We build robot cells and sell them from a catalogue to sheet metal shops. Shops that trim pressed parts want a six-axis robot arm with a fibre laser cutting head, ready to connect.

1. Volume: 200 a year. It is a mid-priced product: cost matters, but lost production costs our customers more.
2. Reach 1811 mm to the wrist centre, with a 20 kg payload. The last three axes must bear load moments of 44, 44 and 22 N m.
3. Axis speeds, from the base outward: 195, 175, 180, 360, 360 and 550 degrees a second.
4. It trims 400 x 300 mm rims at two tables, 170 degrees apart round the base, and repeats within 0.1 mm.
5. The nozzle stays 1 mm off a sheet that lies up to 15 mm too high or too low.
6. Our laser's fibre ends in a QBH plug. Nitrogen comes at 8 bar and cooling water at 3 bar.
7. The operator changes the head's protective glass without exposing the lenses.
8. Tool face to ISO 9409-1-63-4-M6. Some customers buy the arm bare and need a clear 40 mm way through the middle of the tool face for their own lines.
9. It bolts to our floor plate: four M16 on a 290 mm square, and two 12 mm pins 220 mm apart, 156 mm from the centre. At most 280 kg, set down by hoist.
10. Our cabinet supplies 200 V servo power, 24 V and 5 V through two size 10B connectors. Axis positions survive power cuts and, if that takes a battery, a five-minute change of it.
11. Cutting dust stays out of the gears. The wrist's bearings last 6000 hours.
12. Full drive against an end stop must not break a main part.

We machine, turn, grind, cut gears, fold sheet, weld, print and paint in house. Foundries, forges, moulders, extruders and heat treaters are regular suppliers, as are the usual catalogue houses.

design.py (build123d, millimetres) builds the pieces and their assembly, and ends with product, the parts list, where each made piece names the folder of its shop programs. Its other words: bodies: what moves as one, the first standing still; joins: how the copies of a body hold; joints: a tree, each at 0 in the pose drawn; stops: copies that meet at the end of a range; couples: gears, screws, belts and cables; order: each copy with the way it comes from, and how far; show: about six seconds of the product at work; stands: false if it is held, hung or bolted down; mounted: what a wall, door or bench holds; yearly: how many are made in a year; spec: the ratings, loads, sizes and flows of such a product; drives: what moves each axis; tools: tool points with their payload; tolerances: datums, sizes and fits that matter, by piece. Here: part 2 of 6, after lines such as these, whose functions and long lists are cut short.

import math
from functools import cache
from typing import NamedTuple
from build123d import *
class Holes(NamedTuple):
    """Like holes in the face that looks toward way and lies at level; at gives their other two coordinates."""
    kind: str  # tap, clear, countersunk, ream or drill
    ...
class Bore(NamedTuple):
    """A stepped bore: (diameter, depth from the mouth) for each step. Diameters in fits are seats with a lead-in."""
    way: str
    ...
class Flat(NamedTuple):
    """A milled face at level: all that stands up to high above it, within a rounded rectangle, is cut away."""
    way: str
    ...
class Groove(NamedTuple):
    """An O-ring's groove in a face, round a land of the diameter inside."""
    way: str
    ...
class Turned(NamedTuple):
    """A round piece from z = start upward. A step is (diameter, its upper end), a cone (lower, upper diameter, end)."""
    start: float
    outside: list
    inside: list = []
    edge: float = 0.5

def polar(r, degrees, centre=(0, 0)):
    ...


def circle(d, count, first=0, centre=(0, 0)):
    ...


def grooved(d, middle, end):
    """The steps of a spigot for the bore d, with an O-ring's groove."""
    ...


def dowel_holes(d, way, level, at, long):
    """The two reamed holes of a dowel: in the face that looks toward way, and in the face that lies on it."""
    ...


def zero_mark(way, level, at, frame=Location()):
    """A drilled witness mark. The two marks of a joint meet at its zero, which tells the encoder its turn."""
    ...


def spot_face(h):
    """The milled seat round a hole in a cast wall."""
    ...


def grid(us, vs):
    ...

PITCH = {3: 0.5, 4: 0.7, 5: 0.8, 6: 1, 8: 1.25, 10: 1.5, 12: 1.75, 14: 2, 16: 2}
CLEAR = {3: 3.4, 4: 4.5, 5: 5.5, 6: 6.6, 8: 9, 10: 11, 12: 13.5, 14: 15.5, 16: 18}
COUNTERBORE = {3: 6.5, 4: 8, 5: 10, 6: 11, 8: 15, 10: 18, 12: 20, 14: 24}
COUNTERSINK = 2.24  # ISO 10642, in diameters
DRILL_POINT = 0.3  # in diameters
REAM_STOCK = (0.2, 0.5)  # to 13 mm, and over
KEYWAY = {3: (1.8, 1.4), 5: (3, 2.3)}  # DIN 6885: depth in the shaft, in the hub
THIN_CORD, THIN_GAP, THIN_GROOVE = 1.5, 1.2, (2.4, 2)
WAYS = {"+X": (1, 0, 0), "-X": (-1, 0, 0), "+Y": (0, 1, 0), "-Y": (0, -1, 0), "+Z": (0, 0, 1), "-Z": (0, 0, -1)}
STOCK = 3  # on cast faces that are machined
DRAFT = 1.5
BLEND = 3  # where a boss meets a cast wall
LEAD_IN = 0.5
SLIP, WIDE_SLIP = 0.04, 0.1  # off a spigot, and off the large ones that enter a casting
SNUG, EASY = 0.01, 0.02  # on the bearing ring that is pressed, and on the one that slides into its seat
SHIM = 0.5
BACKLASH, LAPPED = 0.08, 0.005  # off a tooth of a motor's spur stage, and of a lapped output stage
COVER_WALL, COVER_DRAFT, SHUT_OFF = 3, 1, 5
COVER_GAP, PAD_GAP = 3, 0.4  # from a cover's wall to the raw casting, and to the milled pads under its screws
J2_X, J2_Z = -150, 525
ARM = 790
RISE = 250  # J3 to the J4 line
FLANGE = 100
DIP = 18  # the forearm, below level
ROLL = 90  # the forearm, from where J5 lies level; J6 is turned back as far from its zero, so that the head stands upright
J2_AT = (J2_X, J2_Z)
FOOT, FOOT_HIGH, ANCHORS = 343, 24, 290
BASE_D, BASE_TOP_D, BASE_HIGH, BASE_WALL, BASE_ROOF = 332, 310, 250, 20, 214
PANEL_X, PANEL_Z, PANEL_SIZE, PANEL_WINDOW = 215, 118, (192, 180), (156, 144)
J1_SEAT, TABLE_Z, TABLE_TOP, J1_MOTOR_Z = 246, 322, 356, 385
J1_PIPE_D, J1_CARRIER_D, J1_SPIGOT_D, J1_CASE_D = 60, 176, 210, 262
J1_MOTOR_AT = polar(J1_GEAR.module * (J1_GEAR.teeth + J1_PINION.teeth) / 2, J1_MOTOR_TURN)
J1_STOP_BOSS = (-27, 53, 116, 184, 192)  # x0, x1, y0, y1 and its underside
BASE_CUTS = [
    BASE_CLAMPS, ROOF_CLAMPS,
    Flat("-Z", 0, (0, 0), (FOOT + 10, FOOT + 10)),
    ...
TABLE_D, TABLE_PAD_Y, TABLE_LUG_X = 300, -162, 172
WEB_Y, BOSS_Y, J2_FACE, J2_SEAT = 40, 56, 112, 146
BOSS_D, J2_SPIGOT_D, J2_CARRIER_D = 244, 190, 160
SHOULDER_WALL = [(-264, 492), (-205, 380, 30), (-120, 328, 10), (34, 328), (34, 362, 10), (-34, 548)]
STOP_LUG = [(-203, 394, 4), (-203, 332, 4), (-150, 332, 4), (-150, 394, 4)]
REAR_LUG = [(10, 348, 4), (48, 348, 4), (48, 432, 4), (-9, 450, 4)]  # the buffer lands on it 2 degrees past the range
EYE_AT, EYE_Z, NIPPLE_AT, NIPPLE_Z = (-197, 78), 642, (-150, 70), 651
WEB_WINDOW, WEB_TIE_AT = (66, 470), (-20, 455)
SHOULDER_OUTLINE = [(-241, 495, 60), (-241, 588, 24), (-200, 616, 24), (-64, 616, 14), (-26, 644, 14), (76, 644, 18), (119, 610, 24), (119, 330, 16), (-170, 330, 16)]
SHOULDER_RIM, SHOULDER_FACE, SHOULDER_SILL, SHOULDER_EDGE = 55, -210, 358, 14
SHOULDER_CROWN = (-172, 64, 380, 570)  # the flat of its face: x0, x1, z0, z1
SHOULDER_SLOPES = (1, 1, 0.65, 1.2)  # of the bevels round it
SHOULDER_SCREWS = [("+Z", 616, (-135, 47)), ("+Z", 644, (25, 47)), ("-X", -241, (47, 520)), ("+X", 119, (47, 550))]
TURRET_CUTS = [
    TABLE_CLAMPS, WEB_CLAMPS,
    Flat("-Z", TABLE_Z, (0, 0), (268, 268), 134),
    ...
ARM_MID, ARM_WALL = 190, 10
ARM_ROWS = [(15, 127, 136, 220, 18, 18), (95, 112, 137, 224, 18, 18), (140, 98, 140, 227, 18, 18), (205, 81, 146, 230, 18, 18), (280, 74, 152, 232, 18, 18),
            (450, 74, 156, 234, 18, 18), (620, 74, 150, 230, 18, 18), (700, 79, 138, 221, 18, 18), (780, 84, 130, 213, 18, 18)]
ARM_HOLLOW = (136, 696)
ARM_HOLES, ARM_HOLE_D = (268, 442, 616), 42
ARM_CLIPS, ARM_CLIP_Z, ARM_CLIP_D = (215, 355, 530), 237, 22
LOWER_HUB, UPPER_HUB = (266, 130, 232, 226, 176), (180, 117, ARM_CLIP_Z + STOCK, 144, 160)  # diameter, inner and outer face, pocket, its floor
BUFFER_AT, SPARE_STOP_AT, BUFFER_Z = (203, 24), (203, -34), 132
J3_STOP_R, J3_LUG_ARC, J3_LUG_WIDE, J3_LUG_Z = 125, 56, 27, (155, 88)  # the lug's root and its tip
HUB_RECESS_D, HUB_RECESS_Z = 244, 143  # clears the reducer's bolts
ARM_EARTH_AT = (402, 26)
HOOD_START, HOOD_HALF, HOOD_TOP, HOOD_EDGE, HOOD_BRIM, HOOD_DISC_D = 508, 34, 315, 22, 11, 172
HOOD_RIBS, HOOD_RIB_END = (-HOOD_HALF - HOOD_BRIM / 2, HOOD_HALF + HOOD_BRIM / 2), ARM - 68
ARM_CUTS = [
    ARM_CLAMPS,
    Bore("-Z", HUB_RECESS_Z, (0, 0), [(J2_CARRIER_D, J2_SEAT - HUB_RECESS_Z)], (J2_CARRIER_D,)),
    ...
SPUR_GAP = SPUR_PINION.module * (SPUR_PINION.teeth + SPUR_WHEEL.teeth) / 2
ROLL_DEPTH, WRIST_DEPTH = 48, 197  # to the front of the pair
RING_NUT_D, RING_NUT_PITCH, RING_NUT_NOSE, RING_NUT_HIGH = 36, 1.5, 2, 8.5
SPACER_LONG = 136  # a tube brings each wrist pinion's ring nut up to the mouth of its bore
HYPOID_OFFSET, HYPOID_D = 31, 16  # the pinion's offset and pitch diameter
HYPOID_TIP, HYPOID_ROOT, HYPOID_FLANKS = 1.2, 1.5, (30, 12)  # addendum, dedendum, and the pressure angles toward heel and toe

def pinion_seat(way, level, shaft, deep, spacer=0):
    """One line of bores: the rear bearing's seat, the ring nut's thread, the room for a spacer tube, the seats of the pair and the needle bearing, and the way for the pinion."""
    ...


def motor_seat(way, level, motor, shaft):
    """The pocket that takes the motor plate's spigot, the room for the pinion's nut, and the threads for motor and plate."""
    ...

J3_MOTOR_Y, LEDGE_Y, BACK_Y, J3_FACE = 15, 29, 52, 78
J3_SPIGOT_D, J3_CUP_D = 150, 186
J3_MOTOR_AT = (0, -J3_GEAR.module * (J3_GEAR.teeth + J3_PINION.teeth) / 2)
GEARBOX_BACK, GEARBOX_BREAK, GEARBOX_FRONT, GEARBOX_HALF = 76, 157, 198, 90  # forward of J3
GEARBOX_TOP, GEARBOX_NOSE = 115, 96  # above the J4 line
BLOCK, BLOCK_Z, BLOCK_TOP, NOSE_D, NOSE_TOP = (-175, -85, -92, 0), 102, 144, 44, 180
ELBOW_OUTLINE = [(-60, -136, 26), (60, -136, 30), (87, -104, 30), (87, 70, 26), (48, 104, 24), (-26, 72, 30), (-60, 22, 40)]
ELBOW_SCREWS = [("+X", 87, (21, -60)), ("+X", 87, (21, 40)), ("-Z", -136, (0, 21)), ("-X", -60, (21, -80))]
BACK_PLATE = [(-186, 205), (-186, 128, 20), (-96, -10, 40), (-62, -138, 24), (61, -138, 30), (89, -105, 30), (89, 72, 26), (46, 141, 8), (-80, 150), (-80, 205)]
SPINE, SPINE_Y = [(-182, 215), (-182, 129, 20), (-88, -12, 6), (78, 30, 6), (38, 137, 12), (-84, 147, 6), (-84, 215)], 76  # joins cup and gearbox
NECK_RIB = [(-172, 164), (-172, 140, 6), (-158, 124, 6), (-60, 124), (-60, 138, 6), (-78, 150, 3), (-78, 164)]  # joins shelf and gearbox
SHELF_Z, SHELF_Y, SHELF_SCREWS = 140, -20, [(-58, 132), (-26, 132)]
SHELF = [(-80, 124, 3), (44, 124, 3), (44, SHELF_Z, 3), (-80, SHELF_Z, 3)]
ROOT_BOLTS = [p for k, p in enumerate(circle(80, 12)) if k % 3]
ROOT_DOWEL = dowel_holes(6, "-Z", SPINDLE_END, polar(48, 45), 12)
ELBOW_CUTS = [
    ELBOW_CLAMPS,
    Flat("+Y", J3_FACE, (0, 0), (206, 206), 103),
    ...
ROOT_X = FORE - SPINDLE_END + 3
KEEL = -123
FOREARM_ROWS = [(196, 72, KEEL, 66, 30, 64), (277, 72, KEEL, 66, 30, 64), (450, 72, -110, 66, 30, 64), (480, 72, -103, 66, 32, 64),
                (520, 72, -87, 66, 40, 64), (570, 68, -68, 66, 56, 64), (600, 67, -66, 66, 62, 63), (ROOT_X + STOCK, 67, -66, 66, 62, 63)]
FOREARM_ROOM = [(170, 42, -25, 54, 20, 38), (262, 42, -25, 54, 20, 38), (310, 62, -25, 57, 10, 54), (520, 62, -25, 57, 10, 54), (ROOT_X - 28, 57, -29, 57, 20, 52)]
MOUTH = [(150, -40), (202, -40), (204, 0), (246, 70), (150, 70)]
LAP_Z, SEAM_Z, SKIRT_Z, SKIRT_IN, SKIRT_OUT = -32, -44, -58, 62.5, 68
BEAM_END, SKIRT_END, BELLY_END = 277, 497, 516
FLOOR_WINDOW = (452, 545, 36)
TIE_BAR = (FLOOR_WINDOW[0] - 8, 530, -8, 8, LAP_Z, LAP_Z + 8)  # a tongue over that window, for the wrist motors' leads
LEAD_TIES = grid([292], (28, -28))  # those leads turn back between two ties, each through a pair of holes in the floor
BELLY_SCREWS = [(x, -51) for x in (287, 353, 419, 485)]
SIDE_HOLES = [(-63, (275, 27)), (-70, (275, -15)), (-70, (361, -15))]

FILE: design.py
LAP_BOLTS, LAP_DOWELS = grid((214, 248), (-57, 57)), grid([231], (-57, 57))
MOUTH_CLIP_AT, MOUTH_CLIP_Z = (216, 16), -22
FOREARM_CUTS = [
    Holes("tap", 5, "+Z", MOUTH_CLIP_Z, [MOUTH_CLIP_AT], MOUTH_CLIP_Z - LAP_Z, True),
    Flat("-Z", LAP_Z, (229, 0), (98, 170)),
    Holes("tap", 8, "-Z", LAP_Z, LAP_BOLTS, 21),
    Holes("ream", 6, "-Z", LAP_Z, LAP_DOWELS, 10),
    Holes("drill", 6, "-Z", LAP_Z + 1, [(x, y + side) for x, y in LEAD_TIES for side in (-7, 7)], 7, True),
    *[Flat("-Z", SEAM_Z, (388, side * (SKIRT_OUT + 10)), (240, 20), 10, 15) for side in (-1, 1)],
    Flat("+X", ROOT_X, (0, 0), (144, 144), 72),
    Bore("+X", ROOT_X, (0, 0), [(110, 3), (54, 32)], (110,), True),
    Holes("tap", 8, "+X", ROOT_X - 3, ROOT_BOLTS, 23),
    ROOT_DOWEL[0]._replace(way="+X", level=ROOT_X - 3, at=[(u, -v) for u, v in ROOT_DOWEL[0].at]),
    zero_mark("+Y", FOREARM_ROWS[-1][1], (ROOT_X - 6, 0)),
    *[Holes("tap", 4, way, SKIRT_OUT * sum(WAYS[way]), BELLY_SCREWS, SKIRT_OUT - SKIRT_IN, True) for way in ("-Y", "+Y")],
    *[Flat("-Y", y, at, (12, 12), 6, 8) for y, at in SIDE_HOLES],
    *[Holes("tap", 5, "-Y", y, [at], 10) for y, at in SIDE_HOLES],
]
BEAM_MID, DECK_Z, BEAM_NOSE_D = -84, -66, 126
BEAM_NOSE = (BEAM_NOSE_D / 2 + 0.5, -118, -34, 28, 14)  # its section is swept round J5; the J6 ring gear keeps the chin 14 low
BEAM_ROWS = [(0, *BEAM_NOSE), (10, *BEAM_NOSE), (95, 64, -120, -33, 18, 14), (145, 68, -121, -32, 22, 14), (195, 71, KEEL, -29, 30, 12), (BEAM_END + STOCK, 71, KEEL, -29, 30, 4)]
SWING = [(0, DECK_Z + STOCK), (90, DECK_Z + STOCK, 8), (112, -23), (0, -23)]  # the hollow in which the wrist's ring swings round
BEAM_ROOM = [(116, 57, -113, -46, 15, 10), (140, 59, -114, -41, 18, 14), (190, 45, -116, -40, 8, 8), (232, 45, -116, -40, 8, 8)]
BEAM_PRINT_AT, CORE_PLUG_D = (212, 0), 38  # the core's print, under the lap
J5_PITCH, J6_PITCH = -84, -103.5  # the ring gears face each other, and each pinion's tips clear the other ring's by 1.1
J5_SHAFT_AT, J6_SHAFT_AT = (HYPOID_OFFSET, J5_PITCH - HYPOID_D / 2), (-HYPOID_OFFSET, J6_PITCH + HYPOID_D / 2)
BEAM_WAYS = [(J5_SHAFT_AT, 20), (J6_SHAFT_AT, 20), ((0, -92), 14)]  # cored for the pinions and for the oil
J5_BEARING, J5_BEARING_Z = (60, 90, 13), -75
J5_BEARING_TOP = J5_BEARING_Z + J5_BEARING[2]
# The cross shaft's two 7002 A stand back to back. Two spacers, ground together to one length, hold them apart and keep their preload.
CROSS_BEARING, CROSS_BEARING_Z, CROSS_GAP = (15, 32, 9), -88, 13
CROSS_TOP, CROSS_END = CROSS_BEARING_Z + 2 * CROSS_BEARING[2] + CROSS_GAP, -100
CROSS_INNER_SPACER = Turned(0, [(20, CROSS_GAP)], [(CROSS_BEARING[0] + 0.1, CROSS_GAP)], 0.3)
CROSS_OUTER_SPACER = Turned(0, [(CROSS_BEARING[1] - WIDE_SLIP, CROSS_GAP)], [(27, CROSS_GAP)], 0.3)
SPLINE = (13, 12.8, 14.8)  # DIN 5480 15 x 1, tight on its flanks: teeth, root and tip diameter
# Cap, bearing, hub and both ring gears are built up on the bench, and go into the beam's closed nose from above
SUMP_D, J5_CAP_RING = 108, DECK_Z - 4
SUMP = Bore("+Z", DECK_Z, (0, 0), [(SUMP_D, 31), (99, 43), (80, 47)], (SUMP_D,), True)
HUB_TOP, HUB_D, HUB_FLANGE, WRIST_SOLE = -48, 107, -53, -59
J5_CAP = Turned(J5_BEARING_Z, [*grooved(SUMP_D, J5_CAP_RING, DECK_Z), (BEAM_NOSE_D, -60), (96, -54)], [(J5_BEARING[1] + EASY, J5_BEARING_TOP + SHIM), (85, -54)])
J5_CAP_HOLES = Holes("countersunk", 4, "+Z", -60, circle(116.5, 8, 22.5), 6, True)
J5_RETAINER = Turned(J5_BEARING_Z - 2.8, [(SUMP_D - 1, J5_BEARING_Z)], [(83, J5_BEARING_Z)], 0.3)
RETAINER_HOLES = Holes("countersunk", 3, "-Z", J5_RETAINER.start, circle(97.5, 12, 15), J5_BEARING_Z - J5_RETAINER.start, True)
J5_CAP_CUTS = [J5_CAP_HOLES, Holes("tap", 3, "-Z", J5_BEARING_Z, RETAINER_HOLES.at, 9)]
HUB_NOSE_D = 38
HUB_GROOVE = Groove("+Z", HUB_TOP, (0, 0), 86, 2.4, THIN_GAP)  # between the oil and the housing's screws
J5_HUB = Turned(CROSS_BEARING_Z - 4, [(HUB_NOSE_D - SLIP, J5_BEARING_Z), (J5_BEARING[0] + SNUG, J5_BEARING_TOP), (70, HUB_FLANGE), (HUB_D - WIDE_SLIP, HUB_TOP)],
                [(27, CROSS_BEARING_Z - SHIM), (CROSS_BEARING[1], CROSS_TOP - 2), (RING_NUT_D - RING_NUT_PITCH, HUB_TOP)], 0.3)
HUB_THREAD = Holes("tap", RING_NUT_D, "+Z", HUB_TOP, [(0, 0)], HUB_TOP - CROSS_TOP + 0.5, True, pitch=RING_NUT_PITCH)
# The ring gear bears on a shim right under its screws, and on a second one under the bearing's inner ring.
# The first is picked to leave a nip of 0.01 on that ring, so that the gear stays flat
J5_RING = Turned(J5_PITCH + HYPOID_ROOT, [(105, -78.3), (80, -76.5), (70, J5_BEARING_Z - SHIM)], [(HUB_NOSE_D, J5_BEARING_Z - SHIM)])
J5_WEB, J5_RING_CIRCLE = J5_BEARING_Z - SHIM - J5_RING.start, 49
J5_RING_HOLES = Holes("clear", 5, "-Z", J5_RING.start, circle(J5_RING_CIRCLE, 8, 22.5), J5_WEB, True)
J5_RING_DOWEL = dowel_holes(5, "-Z", J5_BEARING_Z, (J5_RING_CIRCLE / 2, 0), 10)  # shut in between hub and gear
J6_RING = Turned(-112, [(77, -108), (97, J6_PITCH - HYPOID_ROOT), (44, -93), (21, CROSS_BEARING_Z - SHIM)], [(32, CROSS_END), (SPLINE[1] - 1, CROSS_BEARING_Z - SHIM)])
WRIST_SCREW_R = 49
WRIST_SCREWS = [polar(WRIST_SCREW_R, side * a) for a in (45, 85, 105) for side in (-1, 1)]
WRIST_DOWEL = dowel_holes(5, "+Z", HUB_TOP, (WRIST_SCREW_R, 0), 10)
J5_HUB_CUTS = [Holes("tap", 5, "-Z", J5_BEARING_Z, J5_RING_HOLES.at, 12), J5_RING_DOWEL[0],
               Holes("tap", 5, "+Z", HUB_TOP, WRIST_SCREWS, HUB_TOP - HUB_FLANGE, True), WRIST_DOWEL[0], HUB_GROOVE]
LAP_HOLES = Holes("clear", 8, "-Z", KEEL, LAP_BOLTS, LAP_Z - KEEL, True, 20)
WRIST_SEATS = [pinion_seat("+X", BEAM_END, at, WRIST_DEPTH, SPACER_LONG) for at in (J5_SHAFT_AT, J6_SHAFT_AT)]
BEAM_GLASS, BEAM_FILLER = Holes("tap", 20, "+Y", 67, [(172, -66)], 21, True, pitch=1.5), Holes("tap", 8, "+Y", 65, [(128, -76)], 9, True, pitch=1)
BEAM_VENT, BEAM_DRAIN = Holes("tap", 5, "+Y", 69, [(198, -52)], 25, True), Holes("tap", 8, "-Z", -121, [(136, 0)], 8, True, pitch=1)
BEAM_SIDE_HOLE, BEAM_MARK = Holes("tap", 5, "-Y", -66, [(267, -100)], 7.5), zero_mark("+Y", BEAM_NOSE_D / 2, (0, DECK_Z - 5))
SIDE_COVER, SIDE_COVER_Y = [(16, -96, 5), (99, -110, 5), (90, -84, 12), (50, -68, 12), (16, -68, 5)], 62  # it closes a hole through which the tooth contact is seen
SIDE_COVER_SCREWS = [(77, -90), (86, -102), (23, -82)]
BEAM_CUTS = [
    Flat("+Z", LAP_Z, (238, 0), (96, 166)),
    Holes("ream", 6, "+Z", LAP_Z, LAP_DOWELS, 8),
    Bore("+Z", LAP_Z, BEAM_PRINT_AT, [(CORE_PLUG_D, 10)], (CORE_PLUG_D,), True),
    Flat("+Z", DECK_Z, (0, 0), (130, 130), 65),
    SUMP,
    Holes("tap", 4, "+Z", DECK_Z, J5_CAP_HOLES.at, 9.5),
    BEAM_MARK,
    LAP_HOLES,
    Flat("+X", BEAM_END, (0, -76), (152, 102)),
    *[cut for y, z in (J5_SHAFT_AT, J6_SHAFT_AT) for cut in motor_seat("+X", BEAM_END, (y, z + SPUR_GAP), (y, z))],
    *[cut for h in (BEAM_GLASS, BEAM_FILLER, BEAM_VENT, BEAM_DRAIN, BEAM_SIDE_HOLE) for cut in (spot_face(h), h)],
    Flat("-Y", -SIDE_COVER_Y, (57, -95), (86, 56), 6, 6),
    Holes("drill", 14, "-Y", -SIDE_COVER_Y, [(38, -87)], 38, True),
    Holes("tap", 4, "-Y", -SIDE_COVER_Y, SIDE_COVER_SCREWS, 6),
]
RING_D, RING_BACK, RING_FRONT = BEAM_NOSE_D, 25, 74  # forward of the wrist centre
RING_TAPER, RING_EDGE = 24, 18  # the cone toward the cap, and the round of the ring's back
SADDLE = [(-RING_BACK, 80), (-RING_BACK, 2, 10), (25, -8, 60), (80, -44), (80, 80)]  # behind the ring, the housing falls away to the beam
TROUGH_D = 56  # the hollow wrist's way over the saddle
J6_BEARING, J6_BEARING_AT = (70, 100, 13), 59
BEVEL_MODULE, BEVEL_TEETH, BEVEL_FACE = 2, (40, 44), 10
J6_CAP = Turned(72, [(J6_BEARING[1] - SLIP, RING_FRONT), (117, 85)], [(91, 76.5), (95, 85)])
J6_CAP_HOLES = Holes("clear", 4, "+Z", 85, circle(109, 8, 22.5), 11, True)
J6_CAP_CUTS = [J6_CAP_HOLES, zero_mark("+Z", 85, (53, 0))]
WRIST_BORE = 50
TOOL_FLANGE = Turned(62, [(J6_BEARING[0] + SNUG, 72), (80, FLANGE)], [(WRIST_BORE, FLANGE)])
FLANGE_HOLES = Holes("clear", 4, "+Z", FLANGE, circle(61, 8, 22.5), FLANGE - 62, True, 6)
TOOL_SCREWS, TOOL_DOWEL = circle(63, 4, 45), circle(63, 1)  # ISO 9409-1-63-4-M6, with its 80 h8 rim; the hollow wrist opens its pilot bore from 40 to 50 H7
FLANGE_CUTS = [FLANGE_HOLES, Holes("tap", 6, "+Z", FLANGE, TOOL_SCREWS, 12), Holes("ream", 6, "+Z", FLANGE, TOOL_DOWEL, 8)]
FLANGE_MARK = zero_mark("+X", 40, (0, 89), Rot(0, 0, -ROLL))
WRIST_HOLES = Holes("clear", 5, "+Z", 2, WRIST_SCREWS, 2 - HUB_TOP, True, 35)
REAR_SEAL_AT = RING_BACK + 1
WRIST_CUTS = [
    Flat("-Z", WRIST_SOLE, (-7, 0), (150, 136), 10, 10),
    Bore("-Z", WRIST_SOLE, (0, 0), [(HUB_D, HUB_TOP - WRIST_SOLE), (HUB_GROOVE.inside - 1, 25)], (HUB_D,), True),
    Flat("-X", -RING_FRONT, (0, 0), (130, 130), 65),
    Bore("-X", -RING_FRONT, (0, 0), [(J6_BEARING[1], RING_FRONT - J6_BEARING_AT + SHIM), (92, 43), (63, RING_FRONT - REAR_SEAL_AT)], (J6_BEARING[1], 63), True),
    Holes("tap", 4, "-X", -RING_FRONT, J6_CAP_HOLES.at, 11),
    WRIST_HOLES, WRIST_DOWEL[1],
]
WRIST_VENT = Holes("tap", 5, "+Y", RING_D / 2 - 1, [(-53, 0)], 17, True)
WRIST_SIDE_CUTS = [spot_face(WRIST_VENT), WRIST_VENT, Holes("tap", 4, "-Y", -RING_D / 2, [(-55, -8), (-39, -8)], 7), zero_mark("+Y", RING_D / 2, (0, -42))]

# ---------------------------------------------------------------- laser head: origin at the adapter's end, z along the beam
ADAPTER_END, HEAD_X = 165, -125
NECK_SPIGOT_D = 16
ADAPTER = Turned(FLANGE - 4, [(WRIST_BORE - SLIP, FLANGE), (80, 108), (52, ADAPTER_END), (NECK_SPIGOT_D - EASY, ADAPTER_END + 4)], [(42, ADAPTER_END - 10), (8.5, ADAPTER_END + 4)])
ADAPTER_HOLES = Holes("clear", 6, "+Z", 108, TOOL_SCREWS, 8, True)
NECK_HOLES = Holes("clear", 5, "-Z", ADAPTER_END - 10, circle(30, 4, 45), 10, True)
NECK_DOWEL = dowel_holes(4, "+Z", ADAPTER_END, (0, -20), 12)
ADAPTER_CUTS = [ADAPTER_HOLES._replace(way="-Z", level=FLANGE), NECK_HOLES._replace(way="+Z", level=ADAPTER_END), Holes("ream", 6, "-Z", FLANGE, TOOL_DOWEL, 9, True), NECK_DOWEL[0]]
BODY, BODY_D, BODY_Z = 48, 64, (-24, 110)  # across its flats and its round corners
HEAD_BODY = Turned(BODY_Z[0], [(BODY_D, 42), (44, 50), (BODY_D, 62), (44, 70), (BODY_D, 98), (BODY_D, 44, BODY_Z[1])])  # the blocks of window, focus lens and collimator
BODY_SCREWS = grid((-16, 16), (-8, 34))
# The mast is a ball screw slide with its servo motor on top: it keeps the nozzle 1 mm over the sheet.
BRACKET_WIDE, MAST_BACK, MAST_X, CARRIAGE_FACE = 50, -32, -45, -58
CARRIAGE_Z, CARRIAGE_LONG, STROKE = 13, 48, (-20, 30)
RAIL_Z = (CARRIAGE_Z - CARRIAGE_LONG / 2 + STROKE[0], CARRIAGE_Z + CARRIAGE_LONG / 2 + STROKE[1])
SLIDE_MOTOR_Z, MAST_TOP = 120, 203
SLIDE_SOCKET = ((MAST_X - 8, 0, MAST_TOP + 6), (0, 0, 1), 8)
RAIL_HOLES = Holes("clear", 4, "+X", MAST_BACK + 8, grid((-18, 18), (-36, 56)), 8, True)
CARRIAGE_HOLES = Holes("clear", 4, "-X", HEAD_X + BODY / 2, grid((-7.5, 7.5), (CARRIAGE_Z - 13, CARRIAGE_Z + 13)), CARRIAGE_FACE - HEAD_X - BODY / 2, True, 14)
BRACKET = [(*polar(28, 90 + DIP),), (RAIL_HOLES.level, polar(28, 90 + DIP)[1], 8), (RAIL_HOLES.level, 66, 3), (MAST_BACK, 66, 1),
           (MAST_BACK, -43, 1), (RAIL_HOLES.level, -43, 3), (RAIL_HOLES.level, -23, 8), (*polar(28, DIP - 90),)]
CARRIER_SOLE, SOLE_RISE = (-73, -16), 5  # the conduit's clip is screwed under the carrier here, on a face that rises toward the head
CARRIER = [(CARRIAGE_FACE, CARRIAGE_Z - 22, 2), (CARRIAGE_FACE, CARRIAGE_Z + 22, 2), (-84, 42, 8), (CARRIAGE_HOLES.level, 42, 2),
           *[(x, CARRIER_SOLE[1] + (CARRIER_SOLE[0] - x) * math.tan(math.radians(SOLE_RISE)), 2) for x in (CARRIAGE_HOLES.level, CARRIAGE_FACE - 4)]]
AMPLIFIER_AT, AMPLIFIER_SIZE, AMPLIFIER_SCREWS = (-34, 46), (28, 36, 16), [(-6, -12), (-6, 2)]
AMPLIFIER_SOCKETS = [((u, side * (AMPLIFIER_SIZE[1] / 2 + 6), AMPLIFIER_SIZE[2] / 2), (0, side, 0), 8) for u, side in ((-7, 1), (7, 1), (0, -1))]  # supply, drive, nozzle
RAIL_THREADS, CARRIAGE_THREADS = Holes("tap", 4, "+X", MAST_BACK, RAIL_HOLES.at, 6), Holes("tap", 4, "-X", CARRIAGE_FACE, CARRIAGE_HOLES.at, 8)
AMPLIFIER_THREADS = Holes("tap", 3, "-Y", -BRACKET_WIDE / 2, [(AMPLIFIER_AT[0] + u, AMPLIFIER_AT[1] + v) for u, v in AMPLIFIER_SCREWS], 5)
CONDUIT_D, CONDUIT_THREAD = 36, Holes("tap", 5, "-Z", 0, [(0, -19)], 9, frame=Pos(CARRIER_SOLE[0], 0, CARRIER_SOLE[1]) * Rot(0, SOLE_RISE, 0))
BRACKET_CUTS = [
    RAIL_HOLES._replace(way="-X", level=MAST_BACK),
    Holes("tap", 5, "+X", 0, NECK_HOLES.at, 13, frame=Rot(0, -DIP, 0)),
    Holes("ream", NECK_SPIGOT_D, "+X", 0, [(0, 0)], 6, frame=Rot(0, -DIP, 0)),
    NECK_DOWEL[1]._replace(way="+X", level=0, at=[(u, -v) for u, v in NECK_DOWEL[1].at], frame=Rot(0, -DIP, 0)),
]
CARRIER_CUTS = [CARRIAGE_HOLES, Holes("tap", 5, "-X", CARRIAGE_HOLES.level, BODY_SCREWS, 12), CONDUIT_THREAD]
BODY_HOLES = Holes("clear", 5, "-X", -BODY / 2, BODY_SCREWS, BODY, True, 7)
LENS_D, LENS_EDGE, WATER_AT, GAS_Z = 25, 3, (-17, 82), -56
# The fibre ends 100 above the collimator, and the f 200 lens puts the focus 1 past the nozzle. A turn of the receiver moves it by 6
FOCUS_Z, COLLIMATOR_Z, FIBRE_END = 55, 90, 190
FIXED_Z = 49  # seat of the fixed window under the focus lens; it moves the focus down by 0.6, a tenth of a turn of the receiver
DRAWER_SIZE, DRAWER_Z, DRAWER_END = (38, 12), 13, -16
DRAWER_SLOT = Flat("+Y", DRAWER_END - 1, (0, DRAWER_Z), DRAWER_SIZE, DRAWER_SIZE[1] / 2, BODY / 2 - DRAWER_END + 1)
DRAWER_TONGUE, DRAWER_FLANGE_D, DRAWER_TOP = [size - WIDE_SLIP for size in DRAWER_SIZE], 46, BODY / 2 + 4
DRAWER_HOLES = Holes("clear", 3, "+Z", DRAWER_TOP, circle(28, 2, 90), DRAWER_TOP - BODY / 2, True)
WINDOW_D, WINDOW_THICK, WINDOW_CLEAR, DRAWER_FLAT = 21, 2, 17, DRAWER_TONGUE[1] / 2
DRAWER_GROOVE = Groove("+Y", DRAWER_FLAT, (0, 0), 19, 2.8, 1.5)
WINDOW_RING = Turned(0, [(22, 4)], [(WINDOW_CLEAR, 4)], 0.3)
WINDOW_RING_SLOT = Flat("+Z", 3, (0, 0), (28, 3), 1.5, 1)
WINDOW_SEAT = [Bore("-Y", -DRAWER_FLAT, (0, 0), [(WINDOW_D, 4 + WINDOW_THICK + THIN_GAP)]), Holes("drill", WINDOW_CLEAR, "-Y", -DRAWER_FLAT, [(0, 0)], DRAWER_TONGUE[1], True)]
WINDOW_THREAD = Holes("tap", 22, "-Y", -DRAWER_FLAT, [(0, 0)], 5.5, True, pitch=1)
LENS_BORE = Bore("+Z", BODY_Z[1] - 18, (0, 0), [(LENS_D + 0.1, BODY_Z[1] - 18 - FIXED_Z)], (LENS_D + 0.1,), lead_in=False)
# The nozzle holder shifts 0.4 each way under its four screws, which centres the nozzle on the beam
HOLDER_HOLES = Holes("drill", 3.8, "+Z", BODY_Z[0], circle(47, 4, 45), 5, True)
HOLDER_GROOVE = Groove("+Z", BODY_Z[0], (0, 0), 26, 2.4, THIN_GAP)
BODY_CUTS = [
    Holes("tap", 30, "+Z", BODY_Z[1], [(0, 0)], 15, pitch=1.5), Holes("tap", 3, "-Z", BODY_Z[0], HOLDER_HOLES.at, 7),
    *[Holes("drill", d, way, level, [(0, 0)], abs(level - DRAWER_Z) - DRAWER_SIZE[1] / 2 + 1, True) for d, way, level in zip((WINDOW_CLEAR, 22), ("-Z", "+Z"), BODY_Z)],
    Holes("tap", 3, "+Y", BODY / 2, [(u, DRAWER_Z - v) for u, v in DRAWER_HOLES.at], 8),
    BODY_HOLES,
    *[Holes("tap", 5, way, BODY / 2 * sum(WAYS[way]), [WATER_AT], 7) for way in ("-Y", "+Y")],
    *[Holes("drill", 4, way, BODY / 2 * sum(WAYS[way]), [WATER_AT], 24, True) for way in ("-Y", "+Y")],
]
FOCUS_RING = Turned(170, [(40, 178)], [(30, 178)])  # locks the receiver
COLLIMATOR = Turned(COLLIMATOR_Z + LENS_EDGE + THIN_GAP, [(26, 98), (30, 107), (27.5, 110), (40, 168.5), (27.5, 171.5), (30, 185.5)], [(22, 185.5)])
NOZZLE_HOLDER, GAS_FLAT = Turned(-78, [(36, BODY_Z[0] - HOLDER_HOLES.depth), (55, BODY_Z[0])], [(16, -66), (21, BODY_Z[0])]), -16
HOLDER_CUTS = [Flat("-Y", GAS_FLAT, (0, GAS_Z), (22, 16), 4), Holes("tap", 5, "-Y", GAS_FLAT, [(0, GAS_Z)], 8, True), HOLDER_HOLES, HOLDER_GROOVE]
SENSOR_TAP = (26, 0, -90)
LENS_SPACER = Turned(FOCUS_Z + LENS_EDGE, [(LENS_D, COLLIMATOR_Z)], [(22, COLLIMATOR_Z)], 0.3)
WINDOW_SPACER = Turned(FIXED_Z + WINDOW_THICK, [(LENS_D, FOCUS_Z)], [(22, FOCUS_Z)], 0.3)
NOZZLE = Turned(-142, [(5, 13, -133), (13, -108), (14, -96), (10.5, -94), (12, -88)], [(1.5, -138), (5.5, -130), (7, -88)], 0.3)  # 170 l/min of nitrogen at 8 bar


# ---------------------------------------------------------------- features
def mouth(way, level, at):
    """The plane on a face that looks toward way; its x runs along the first of the other two axes."""
    point = list(at)
    point.insert("XYZ".index(way[1]), level)
    return Plane(tuple(point), (0, 1, 0) if way[1] == "X" else (1, 0, 0), WAYS[way])


def across_y(y):
    """The plane at y, with the piece's x and z."""
    return Plane.XZ.offset(-y)


def rounded(points):
    """A closed outline through (u, v) or (u, v, corner radius)."""
    corners = []
    for k, point in enumerate(points):
        here, back, ahead = (Vector(*p[:2]) for p in (point, points[k - 1], points[(k + 1) % len(points)]))
        a, b = (back - here).normalized(), (ahead - here).normalized()
        r, half = point[2] if len(point) > 2 else 0, math.acos(a.dot(b)) / 2
        reach = r / math.tan(half)
        corners.append((here + a * reach, here + (a + b).normalized() * (r / math.sin(half) - r), here + b * reach, r))
    edges = []
    for k, (start, middle, end, r) in enumerate(corners):
        edges.append(Edge.make_line(corners[k - 1][2], start))
        if r:
            edges.append(Edge.make_three_point_arc(start, middle, end))
    return Wire(edges)


def inset(points, by):
    """The same outline, by further in."""
    area = sum(p[0] * q[1] - q[0] * p[1] for p, q in zip(points, points[1:] + points[:1]))
    out = []
    for k, point in enumerate(points):
        here, back, ahead = (Vector(*p[:2]) for p in (point, points[k - 1], points[(k + 1) % len(points)]))
        a, b = (here - back).normalized(), (ahead - here).normalized()
        turn = a.cross(b).Z * math.copysign(1, area)
        moved = here + (b - a) * (by / turn)
        out.append((moved.X, moved.Y, max(point[2] - by * math.copysign(1, turn), 0.5) if len(point) > 2 and point[2] else 0))
    return out


def box_outline(u0, u1, v0, v1, r=0):
    return [(u0, v0, r), (u1, v0, r), (u1, v1, r), (u0, v1, r)]


def prism(plane, points, amount, draft=0, mode=Mode.ADD):
    """An outline drawn out along the plane's normal; with draft it narrows on the way."""
    if draft:
        far = inset(points, abs(amount) * math.tan(math.radians(draft)))
        loft([plane * Face(rounded(points)), plane.offset(amount) * Face(rounded(far))], ruled=True, mode=mode)
    else:
        extrude(plane * Face(rounded(points)), amount, dir=plane.z_dir, mode=mode)


def block(x0, x1, y0, y1, z0, z1, r=0, mode=Mode.ADD):
    prism(Plane.XY.offset(z0), box_outline(x0, x1, y0, y1, r), z1 - z0, mode=mode)


def spin(points, plane=Plane.XY, mode=Mode.ADD):
    """A section (radius, height) revolved about the plane's normal."""
    revolve(plane * (Plane.XZ * Face(rounded(points))), Axis(plane.origin, plane.z_dir), mode=mode)


def cover_pads(screws, y0, y1):
    """The cast pads under a cover's screws, with their stock."""
    for way, outside, at in screws:
        across = sorted(outside - sum(WAYS[way]) * (COVER_WALL + by) for by in (PAD_GAP - STOCK, COVER_GAP + 2))
        along = [at[way[1] == "X"] + by for by in (-8, 8)]
        prism(across_y(y1), box_outline(*(across + along if way[1] == "X" else along + across)), y1 - y0)


def rod(plane, d, start, end, mode=Mode.ADD):
    extrude(plane.offset(start) * Face(Wire.make_circle(d / 2)), end - start, dir=plane.z_dir, mode=mode)


def hexagon(plane, flats, start, end, mode=Mode.ADD):
    prism(plane.offset(start), circle(flats / math.cos(math.pi / 6), 6), end - start, mode=mode)


def flank(shape, inside=False):
    """The outside or inside of a round piece as (radius, z) from the bottom up, with its edges chamfered."""
    steps = (shape.inside or [(0, shape.outside[-1][-1])]) if inside else shape.outside
    out, low, sign = [], shape.start, -1 if inside else 1
    for k, step in enumerate(steps):
        r0, r1, high = step[0] / 2, step[-2] / 2, step[-1]
        below = sign * (r0 - steps[k - 1][-2] / 2) if k else math.inf
        above = sign * (r1 - steps[k + 1][0] / 2) if k + 1 < len(steps) else math.inf
        c = shape.edge if r0 == r1 and (r0 >= 4 or not inside) else math.inf
        least = max(c, 100) if inside and r0 < 12 else c  # a drilled bore has a chamfer only at its mouth
        out += [(r0 - sign * c, low), (r0, low + c)] if below > least else [(r0, low)]
        out += [(r1, high - c), (r1 - sign * c, high)] if above > least else [(r1, high)]
        low = high
    return [p for k, p in enumerate(out) if not k or p != out[k - 1]]


def turn(shape, plane=Plane.XY):
    spin(flank(shape) + flank(shape, True)[::-1], plane)


def hole_section(h):
    """Half a hole as (radius, depth), from its mouth down."""
    r = (CLEAR[h.size] if h.kind in ("clear", "countersunk") else h.size) / 2
    points = [(r, 0), (r, h.depth)]
    if h.sink:
        points[:1] = [(COUNTERBORE[h.size] / 2, 0), (COUNTERBORE[h.size] / 2, h.sink), (r, h.sink)]
    if h.kind == "countersunk":
        points[:1] = [(COUNTERSINK * h.size / 2, 0), (r, COUNTERSINK * h.size / 2 - r)]
    if h.kind == "tap" and not h.through:
        pitch = h.pitch or PITCH[h.size]
        core, deep = h.size - pitch, h.depth + 2 * pitch
        return points + [(core / 2, h.depth), (core / 2, deep), (0, deep + DRILL_POINT * core * (core < 25))]
    if h.kind == "ream":
        core = h.size - REAM_STOCK[h.size > 13]
        return points + [(core / 2, h.depth), (0, h.depth + DRILL_POINT * core)]
    return points + [(0, h.depth + 2 * DRILL_POINT * r * (not h.through))]


def led_in(b, d):
    """A seat has a lead-in, unless it follows one of nearly its own size."""
    return b.lead_in and d in b.fits and not any(0 < wider - d < 2 * LEAD_IN for wider, _ in b.steps)


def bore_section(b, stock=0):
    """Half a bore as (radius, depth); with stock, the core that leaves so much on it."""
    points, top = [], -2 * stock
    for d, deep in b.steps:
        r = d / 2 - stock
        points += [(r + LEAD_IN, top), (r, top + LEAD_IN)] if led_in(b, d) and not stock else [(r, top)]
        top = deep - stock
        points.append((r, top))
    return points + [(0, top)]


def sink(plane, section, mode=Mode.SUBTRACT):
    spin([(0, -section[0][1])] + [(r, -deep) for r, deep in section], plane, mode)

def machine(*cuts):
    """Mills the faces, and bores, drills and taps the holes, of the piece that is being built."""
    for cut in cuts:
        if isinstance(cut, Holes):
            with BuildPart(mode=Mode.PRIVATE) as tool:
                sink(Plane.XY, hole_section(cut), Mode.ADD)
            add([cut.frame * mouth(cut.way, cut.level, at).location * tool.part.solid() for at in cut.at], mode=Mode.SUBTRACT)
            continue
        plane = mouth(cut.way, cut.level, cut.at)
        if isinstance(cut, Flat):
            with BuildSketch(plane) as area:
                if max(cut.size) == 2 * cut.corner:
                    Circle(cut.corner)
                elif min(cut.size) == 2 * cut.corner:
                    SlotOverall(max(cut.size), min(cut.size), rotation=90 * (cut.size[1] > cut.size[0]))
                else:
                    RectangleRounded(*cut.size, cut.corner)
            extrude(area.sketch, cut.high, mode=Mode.SUBTRACT)
        elif isinstance(cut, Groove):
            spin(box_outline(cut.inside / 2, cut.inside / 2 + cut.wide, -cut.deep, 0), plane, Mode.SUBTRACT)
        else:
            sink(plane, bore_section(cut))


def core_out(cuts):
    """The hollows that cores leave for the bores of a casting."""
    for cut in cuts:
        if isinstance(cut, Bore) and cut.cored:
            sink(mouth(cut.way, cut.level, cut.at), bore_section(cut, STOCK))


def row_at(rows, x):
    """The row at x, on curves that pass through the given rows and never overshoot them."""
    rates = [[(v - u) / (b[0] - a[0]) for u, v in zip(a, b)] for a, b in zip(rows, rows[1:])]
    slopes = [rates[0], *([2 * p * q / (p + q) if p * q > 0 else 0 for p, q in zip(a, b)] for a, b in zip(rates, rates[1:])), rates[-1]]
    k = max(k for k in range(len(rates)) if rows[k][0] <= x)
    h = rows[k + 1][0] - rows[k][0]
    t = (x - rows[k][0]) / h
    return [(1 + 2 * t) * (1 - t) ** 2 * a + t * (1 - t) ** 2 * h * p + t * t * (3 - 2 * t) * b + t * t * (t - 1) * h * q
            for a, b, p, q in zip(rows[k], rows[k + 1], slopes[k], slopes[k + 1])]


def link_section(row, mid=None, wall=0):
    """The face across a link at one row, drafted from the height mid, or else from y = 0; with wall, that of the room inside it."""
    (x, half, z0, z1, r0, r1), slope = row, math.tan(math.radians(DRAFT))
    half, z0, z1, r0, r1 = half - wall, z0 + wall, z1 - wall, r0 - wall, r1 - wall
    if mid is None:
        lean = math.tan(math.radians(COVER_DRAFT))
        side = [(half + lean * z0, z0 + slope * half, r0), (half + lean * z1, z1 - slope * half, r1)]
        points = [(0, z0), *side, (0, z1), *[(-y, z, r) for y, z, r in side[::-1]]]
    else:
        side = [(half - slope * (mid - z0), z0, r0), (half, mid, 0), (half - slope * (z1 - mid), z1, r1)]
        points = side + [(-y, z, r) for y, z, r in side[::-1]]
    return Plane.YZ.offset(x) * Face(rounded(points))


def link(rows, mid=None, wall=0, span=None, mode=Mode.ADD):
    """A smooth body through rows; with wall, the room inside it."""
    start, end = span or (rows[0][0], rows[-1][0])
    count = max(round((end - start) / 22), 14)
    loft([link_section(row_at(rows, start + (end - start) * k / count), mid, wall) for k in range(count + 1)], mode=mode)


def pierce(plane, holes, thick):
    for u, v, *size in holes:
        if len(size) == 1:
            rod(plane.shift_origin(plane.from_local_coords((u, v))), size[0], 0, thick, Mode.SUBTRACT)
        else:
            prism(plane, box_outline(u - size[0] / 2, u + size[0] / 2, v - size[1] / 2, v + size[1] / 2, 1.5), thick, mode=Mode.SUBTRACT)


def sheet_outline(sheet):
    """The flat of a sheet piece; corners at which no leg begins are rounded."""
    bent = {leg.side for leg in sheet.legs}
    sides = ({"-X", "-Y"}, {"+X", "-Y"}, {"+X", "+Y"}, {"-X", "+Y"})
    return [(u, v, 0 if bent & near else 4) for (u, v, _), near in zip(box_outline(*sheet.flat), sides)]


def fold(sheet):
    """A sheet piece with its legs bent up on a radius of one thickness."""
    t, (x0, x1, y0, y1) = sheet.thick, sheet.flat
    prism(Plane.XY, sheet_outline(sheet), t)
    pierce(Plane.XY, sheet.holes, t)
    for leg in sheet.legs:
        sign, edge = sum(WAYS[leg.side]), {"-X": x0, "+X": x1, "-Y": y0, "+Y": y1}[leg.side]
        if leg.side[1] == "X":
            end, hinge = Plane.YZ.offset(edge) * Face(rounded(box_outline(y0, y1, 0, t))), Axis((edge, 0, 2 * t), (0, -sign, 0))
            plane = Plane.YZ.offset(edge + 1.5 * sign * t - t / 2)
        else:
            end, hinge = across_y(edge) * Face(rounded(box_outline(x0, x1, 0, t))), Axis((0, edge, 2 * t), (sign, 0, 0))
            plane = across_y(edge + 1.5 * sign * t + t / 2)
        revolve(end, hinge, 90)
        prism(plane, leg.outline, t)
        pierce(plane, leg.holes, t)


def tooth_side(module, teeth, backlash):
    """(radius, half angle in degrees) up one flank of a 20 degree involute tooth: root, start of the involute, middle, tip."""
    pitch, pressure = module * teeth / 2, math.radians(20)
    base, root, tip = pitch * math.cos(pressure), pitch - 1.25 * module, pitch + module

    def half(r):
        roll = math.acos(min(base / r, 1))
        return math.degrees((math.pi * module / 2 - backlash) / (2 * pitch) + math.tan(pressure) - pressure - math.tan(roll) + roll)

    first = max(base, root)
    return [(r, half(r)) for r in (root, first, (first + tip) / 2, tip)]


def keyway(d, wide, start, end):
    block(0, d / 2 + KEYWAY[wide][1], -wide / 2, wide / 2, start, end, mode=Mode.SUBTRACT)


def keyseat(d, key, middle):
    return Flat("+X", d / 2 - KEYWAY[key[0]][0], (0, middle), key, key[0] / 2)


def spur(gear, *cuts):
    """A hobbed wheel with a tooth on +x."""
    root, first, middle, tip = tooth_side(gear.module, gear.teeth, BACKLASH)
    step, edges = 360 / gear.teeth, []
    for k in range(gear.teeth):
        rise, fall = ([polar(r, k * step + side * a) for r, a in (root, first, middle, tip)] for side in (-1, 1))
        edges += [Edge.make_line(*run[:2]) for run in (rise, fall) if first[0] > root[0]]
        edges += [Edge.make_three_point_arc(*rise[1:]), Edge.make_line(rise[3], fall[3]), Edge.make_three_point_arc(*fall[1:]),
                  Edge.make_three_point_arc(fall[0], polar(root[0], (k + 0.5) * step), polar(root[0], (k + 1) * step - root[1]))]
    blank = gear.blank
    with BuildPart() as wheel:
        turn(blank._replace(outside=[(min(d, 2 * root[0] - 1), z) for d, z in blank.outside]))
        rim = Face(Wire(edges), [Wire.make_circle(root[0] - 1.2)])
        extrude(Plane.XY.offset(gear.face[0]) * rim, gear.face[1] - gear.face[0], dir=(0, 0, 1))
        if gear.key:
            keyway(blank.inside[0][0], gear.key, blank.start, blank.inside[0][1])
        machine(*cuts)
    return wheel.part


def turned(shape, *cuts):
    with BuildPart() as piece:
        turn(shape)
        machine(*cuts)
    return piece.part


def folded(sheet, *cuts):
    with BuildPart() as piece:
        fold(sheet)
        machine(*cuts)
    return piece.part


def machined(casting, cuts):
    with BuildPart() as piece:
        add(casting)
        machine(*cuts)
    return piece.part


# ---------------------------------------------------------------- castings
def base_casting():
    r0, r1, top = BASE_D / 2, BASE_TOP_D / 2, BASE_HIGH + STOCK
    wide, high = PANEL_WINDOW
    with BuildPart() as base:
        prism(Plane.XY.offset(-STOCK), box_outline(-FOOT / 2, FOOT / 2, -FOOT / 2, FOOT / 2, 24), FOOT_HIGH + STOCK, DRAFT)
        spin([(0, 10), (r0 + 4, 10), (r0 + 4, FOOT_HIGH - 1), (r0, FOOT_HIGH + 5, 6), (r1 + 1, top, 5), (0, top)])
        prism(Plane.YZ.offset(100), box_outline(-100, 100, PANEL_Z - 97, PANEL_Z + 94, 10), PANEL_X - 100)  # connector box
        fillet(base.edges(Select.NEW), 2 * BLEND)
        spin([(0, -STOCK), (r0 - BASE_WALL, -STOCK), (r1 - BASE_WALL + 2, BASE_ROOF, 16), (0, BASE_ROOF)], mode=Mode.SUBTRACT)
        prism(Plane.YZ.offset(60), box_outline(-wide / 2, wide / 2, PANEL_Z - high / 2, PANEL_Z + high / 2, 6), PANEL_X, mode=Mode.SUBTRACT)
        block(*J1_STOP_BOSS, top, 16)
        core_out(BASE_CUTS)
        rod(Plane.XY, J1_PIPE_D - 2 * STOCK, BASE_ROOF - 1, top, Mode.SUBTRACT)
    return base.part


def make_base():
    return machined(base_casting(), BASE_CUTS)


def turret_casting():
    low, top, (mx, my) = TABLE_Z - STOCK, J1_MOTOR_Z + STOCK, J1_MOTOR_AT
    with BuildPart() as turret:
        spin([(0, low), (J1_CASE_D / 2, low), (J1_CASE_D / 2 + 1, TABLE_Z), (TABLE_D / 2, TABLE_Z), (TABLE_D / 2, TABLE_TOP, 3), (107, TABLE_TOP, 3), (101, 372, 8), (58, 372, 4), (54, J1_MOTOR_Z - 1), (0, J1_MOTOR_Z - 1)])
        block(-76, 76, TABLE_PAD_Y, -100, TABLE_Z, TABLE_TOP, 6)  # pad for the transport irons
        block(110, TABLE_LUG_X, -28, 38, TABLE_Z, TABLE_TOP, 8)  # rear lifting lug
        prism(Plane.XY.offset(top), box_outline(mx - 66, mx + 66, my - 60, my + 66, 14), TABLE_TOP - 6 - top)  # J1 motor seat
        web = inset(SHOULDER_OUTLINE, COVER_WALL + COVER_GAP)
        prism(across_y(BOSS_Y), web, BOSS_Y - WEB_Y)  # the cover slips over this web
        cover_pads(SHOULDER_SCREWS, WEB_Y, BOSS_Y)
        prism(across_y(WEB_Y), box_outline(J2_X - 68, J2_X + 68, J2_Z - 68, J2_Z + 68, 14), STOCK + 1)  # J2 motor seat
        spin([(0, BOSS_Y), (BOSS_D / 2 + 1, BOSS_Y), (BOSS_D / 2 - 0.5, J2_FACE + STOCK), (0, J2_FACE + STOCK)], mouth("+Y", 0, J2_AT))
        prism(across_y(BOSS_Y), SHOULDER_WALL, -42, DRAFT)
        for lug in (STOP_LUG, REAR_LUG):
            prism(across_y(BOSS_Y), lug, -66, DRAFT)
        prism(across_y(BOSS_Y), box_outline(EYE_AT[0] - 15, EYE_AT[0] + 15, 612, EYE_Z + STOCK, 4), -44, DRAFT)
        prism(across_y(BOSS_Y), box_outline(NIPPLE_AT[0] - 12, NIPPLE_AT[0] + 12, 630, NIPPLE_Z + STOCK, 4), -28, DRAFT)
        fillet(turret.edges(Select.NEW), BLEND)
        rod(mouth("+Y", 0, WEB_WINDOW), 64, WEB_Y, BOSS_Y, Mode.SUBTRACT)  # way for the harness
        rod(mouth("+Z", 0, polar(152, 46)), 40, low, top, Mode.SUBTRACT)  # the J1 stop is drawn out through this notch
        core_out(TURRET_CUTS)
        rod(Plane.XY, 58, low, top, Mode.SUBTRACT)
        rod(mouth("+Y", 0, J2_AT), 54, WEB_Y - 5, J2_FACE, Mode.SUBTRACT)
    return turret.part


def make_turret():
    return machined(turret_casting(), TURRET_CUTS)


def lower_arm_casting():
    slope = math.tan(math.radians(DRAFT))
    with BuildPart() as arm:
        link(ARM_ROWS, ARM_MID)
        for y in HOOD_RIBS:
            prism(Plane.XY.offset(214), box_outline(HOOD_START, HOOD_RIB_END, y - 5.5, y + 5.5, 4), ARM_CLIP_Z + STOCK - 214, DRAFT)
            fillet(arm.edges(Select.NEW), BLEND)
        for x, (d, inner, outer, pocket, floor) in ((0, LOWER_HUB), (ARM, UPPER_HUB)):
            axis, low = Plane((x, 0, 0), (1 if x else -1, 0, 0), (0, 0, 1)), inner - STOCK * bool(x)
            spin([(0, low), (d / 2 - slope * (ARM_MID - low), low), (d / 2, ARM_MID), (d / 2 - slope * (outer - ARM_MID), outer, 8), (0, outer)], axis)
            spin([(0, floor + STOCK), (pocket / 2 - 2, floor + STOCK, 8), (pocket / 2, outer + 1), (0, outer + 1)], axis, Mode.SUBTRACT)
        sink(mouth("-Z", HUB_RECESS_Z, (0, 0)), [(HUB_RECESS_D / 2 + 1, -16), (HUB_RECESS_D / 2, -2), (HUB_RECESS_D / 2 - 2, 0), (0, 0)])
        pad = box_outline(BUFFER_AT[0] - 27, BUFFER_AT[0] + 27, SPARE_STOP_AT[1] - 25, BUFFER_AT[1] + 28, 26)
        prism(Plane.XY.offset(152), pad, BUFFER_Z - STOCK - 152, 6)
        fillet(arm.edges(Select.NEW), BLEND)
        with BuildSketch(Plane.XY.offset(J3_LUG_Z[0])):
            SlotArc(CenterArc((ARM, 0), J3_STOP_R, 180 - J3_LUG_ARC / 2, J3_LUG_ARC, mode=Mode.PRIVATE), J3_LUG_WIDE)
        extrude(amount=J3_LUG_Z[1] - J3_LUG_Z[0], taper=DRAFT)
        fillet(arm.edges(Select.NEW), BLEND)
        for x in ARM_CLIPS:
            prism(Plane.XY.offset(226), box_outline(x - 14, x + 14, -18, 27, 6), ARM_CLIP_Z + STOCK - 226, 6)
            fillet(arm.edges(Select.NEW), BLEND)
        spin([(0, 226), (10, 226), (9, ARM_CLIP_Z + STOCK), (0, ARM_CLIP_Z + STOCK)], Plane((*ARM_EARTH_AT, 0)))
        fillet(arm.edges(Select.NEW), BLEND)
        link(ARM_ROWS, ARM_MID, ARM_WALL, ARM_HOLLOW, Mode.SUBTRACT)
        spin([(0, 152), (28, 152), (26, BUFFER_Z + 44, 5), (0, BUFFER_Z + 44)], Plane((*BUFFER_AT, 0)))  # inner boss of the stop pin
        for x in ARM_HOLES:
            rod(Plane((x, 0, 0)), ARM_HOLE_D, 140, 240, Mode.SUBTRACT)
        core_out(ARM_CUTS)
    return arm.part


def make_lower_arm():
    return machined(lower_arm_casting(), ARM_CUTS)


def gearbox_section(forward, top, wall=0):
    side = [(45, RISE - 95, 14), (GEARBOX_HALF, RISE - 45, 16), (GEARBOX_HALF, RISE + 58, 16), (35, RISE + top - 1, 16)]
    points = [(0, RISE - 96), *side, (0, RISE + top), *[(-y, z, r) for y, z, r in side[::-1]]]
    return Plane.YZ.offset(-forward) * Face(rounded(inset(points, wall) if wall else points))


def elbow_casting():
    low = BLOCK_TOP - STOCK
    with BuildPart() as elbow:
        loft([gearbox_section(GEARBOX_BACK - STOCK, GEARBOX_TOP), gearbox_section(GEARBOX_BREAK, GEARBOX_TOP), gearbox_section(GEARBOX_FRONT + STOCK, GEARBOX_NOSE)], ruled=True)
        block(BLOCK[0], BLOCK[1], -88, 30, low, 164, 6)  # seat of the pinion housing
        block(-160, -102, -86, -20, 160, 212, 16)
        fillet(elbow.edges(Select.NEW), BLEND)
        prism(across_y(LEDGE_Y), BACK_PLATE, LEDGE_Y - BACK_Y, DRAFT)
        prism(across_y(LEDGE_Y), inset(ELBOW_OUTLINE, COVER_WALL + COVER_GAP), LEDGE_Y - J3_MOTOR_Y + STOCK)  # the cover slips over this ledge
        prism(across_y(LEDGE_Y + 2), SHELF, LEDGE_Y + 2 - SHELF_Y)
        spin([(0, LEDGE_Y), (J3_CUP_D / 2 + 1, LEDGE_Y), (J3_CUP_D / 2 - 0.5, J3_FACE + STOCK), (0, J3_FACE + STOCK)], mouth("+Y", 0, (0, 0)))
        fillet(elbow.edges(Select.NEW), BLEND)
        prism(across_y(BACK_Y - 1), SPINE, BACK_Y - 1 - SPINE_Y, DRAFT)
        prism(across_y(LEDGE_Y + 2), NECK_RIB, 23)
        cover_pads(ELBOW_SCREWS, J3_MOTOR_Y - STOCK, LEDGE_Y)
        spin([(0, LEDGE_Y), (29, LEDGE_Y), (27, 70, 6), (0, 70)], mouth("+Y", 0, J3_MOTOR_AT))
        loft([gearbox_section(GEARBOX_BACK + 16, GEARBOX_TOP, 11), gearbox_section(GEARBOX_BREAK + 2, GEARBOX_TOP, 11)], mode=Mode.SUBTRACT)  # oil bath
        core_out(ELBOW_CUTS)
        rod(mouth("+Y", 0, (0, 0)), 38, 0, J3_FACE, Mode.SUBTRACT)
    return elbow.part


def make_elbow_housing():
    return machined(elbow_casting(), ELBOW_CUTS)


def forearm_casting():
    x0, x1, half = FLOOR_WINDOW
    with BuildPart() as forearm:
        link(FOREARM_ROWS)
        under = [(150, LAP_Z - STOCK), (BEAM_END + 1, LAP_Z - STOCK), (BEAM_END + 1, SKIRT_Z), (SKIRT_END, SKIRT_Z), (SKIRT_END, SEAM_Z), (BELLY_END, SEAM_Z), (BELLY_END, -130), (150, -130)]
        prism(across_y(90), under, 180, mode=Mode.SUBTRACT)
        prism(across_y(90), MOUTH, 180, mode=Mode.SUBTRACT)
        prism(Plane.YZ.offset(BEAM_END - 1), box_outline(-SKIRT_IN, SKIRT_IN, -70, LAP_Z + 1, 2), BELLY_END - BEAM_END + 1, mode=Mode.SUBTRACT)  # motor bay
        link(FOREARM_ROOM, mode=Mode.SUBTRACT)
        prism(across_y(half), [(x0, -10), (x0, -76), (BELLY_END, -76, 10), (x1 + 30, -48, 10), (x1 + 45, -10)], 2 * half, mode=Mode.SUBTRACT)
        block(*TIE_BAR, 4)
        block(206, 228, -20, 28, LAP_Z, MOUTH_CLIP_Z, 4)  # seat of the conduit's clip
        core_out(FOREARM_CUTS)
    return forearm.part


def make_forearm():
    return machined(forearm_casting(), FOREARM_CUTS)


def wrist_beam_casting():
    with BuildPart() as beam:
        link(BEAM_ROWS, BEAM_MID)
        revolve(link_section(BEAM_ROWS[0], BEAM_MID).split(Plane.XZ, Keep.BOTTOM), Axis.Z, 180)
        spin(SWING, Plane((0, 0, 0), (-1, 0, 0), (0, 0, 1)), Mode.SUBTRACT)
        link(BEAM_ROOM, BEAM_MID, mode=Mode.SUBTRACT)
        for at, d in BEAM_WAYS:
            rod(mouth("+X", 0, at), d, 20, BEAM_ROOM[0][0] + 4, Mode.SUBTRACT)
        rod(mouth("+Z", LAP_Z, BEAM_PRINT_AT), 32, -18, 12, Mode.SUBTRACT)
        core_out(BEAM_CUTS)
    return beam.part


def make_wrist_beam():
    return machined(wrist_beam_casting(), [*BEAM_CUTS, *WRIST_SEATS[0], *WRIST_SEATS[1]])


def wrist_housing_casting():
    r, front, low, face = RING_D / 2, RING_FRONT + STOCK, WRIST_SOLE - STOCK, J6_CAP.outside[-1][0] / 2
    with BuildPart() as housing:
        with BuildSketch(Plane.XY.offset(low)):
            Circle(r)
            Rectangle(front, RING_D, align=(Align.MAX, Align.CENTER))
        extrude(amount=-low)
        rod(Plane.YZ, RING_D, -front, 0)
        prism(across_y(RING_D), SADDLE, 2 * RING_D, mode=Mode.SUBTRACT)
        fillet(housing.edges(Select.NEW), RING_EDGE)
        spin([(0, -front), (face, -front), (face + 2 * front * math.tan(math.radians(RING_TAPER)), front), (0, front)], Plane((0, 0, 0), (0, 0, -1), (1, 0, 0)), Mode.INTERSECT)
        rod(Plane.YZ, TROUGH_D, -front, front, Mode.SUBTRACT)
        core_out(WRIST_CUTS)
    return housing.part


def make_wrist_housing():
    return machined(wrist_housing_casting(), WRIST_CUTS + WRIST_SIDE_CUTS)


# ---------------------------------------------------------------- moulded covers
def cover_holes(screws):
    return [Holes("clear", 5, way, level, [at], COVER_WALL + 1, True) for way, level, at in screws]


def shoulder_form(wall=0):
    """The shoulder cover as a solid: its stepped outline, bevelled all round toward a flat face."""
    def crown(y, grown):
        sides = [edge + way * (slope * grown - wall * (math.hypot(1, slope) - slope)) for edge, way, slope in zip(SHOULDER_CROWN, (-1, 1, -1, 1), SHOULDER_SLOPES)]
        return across_y(y) * Face(rounded(box_outline(*sides, 24 + 0.15 * grown - wall / 2)))

    deep = SHOULDER_RIM - SHOULDER_FACE
    with BuildPart() as form:
        loft([crown(SHOULDER_FACE + wall, 0), crown(SHOULDER_RIM + wall + 1, deep + 1)], ruled=True)
        fillet(form.faces().sort_by(Axis.Y)[0].edges(), 18 - wall)
        prism(across_y(SHOULDER_RIM), inset(SHOULDER_OUTLINE, wall), deep + 1, COVER_DRAFT, Mode.INTERSECT)
        fillet(form.edges(Select.NEW), SHOULDER_EDGE - wall)
    return form.part
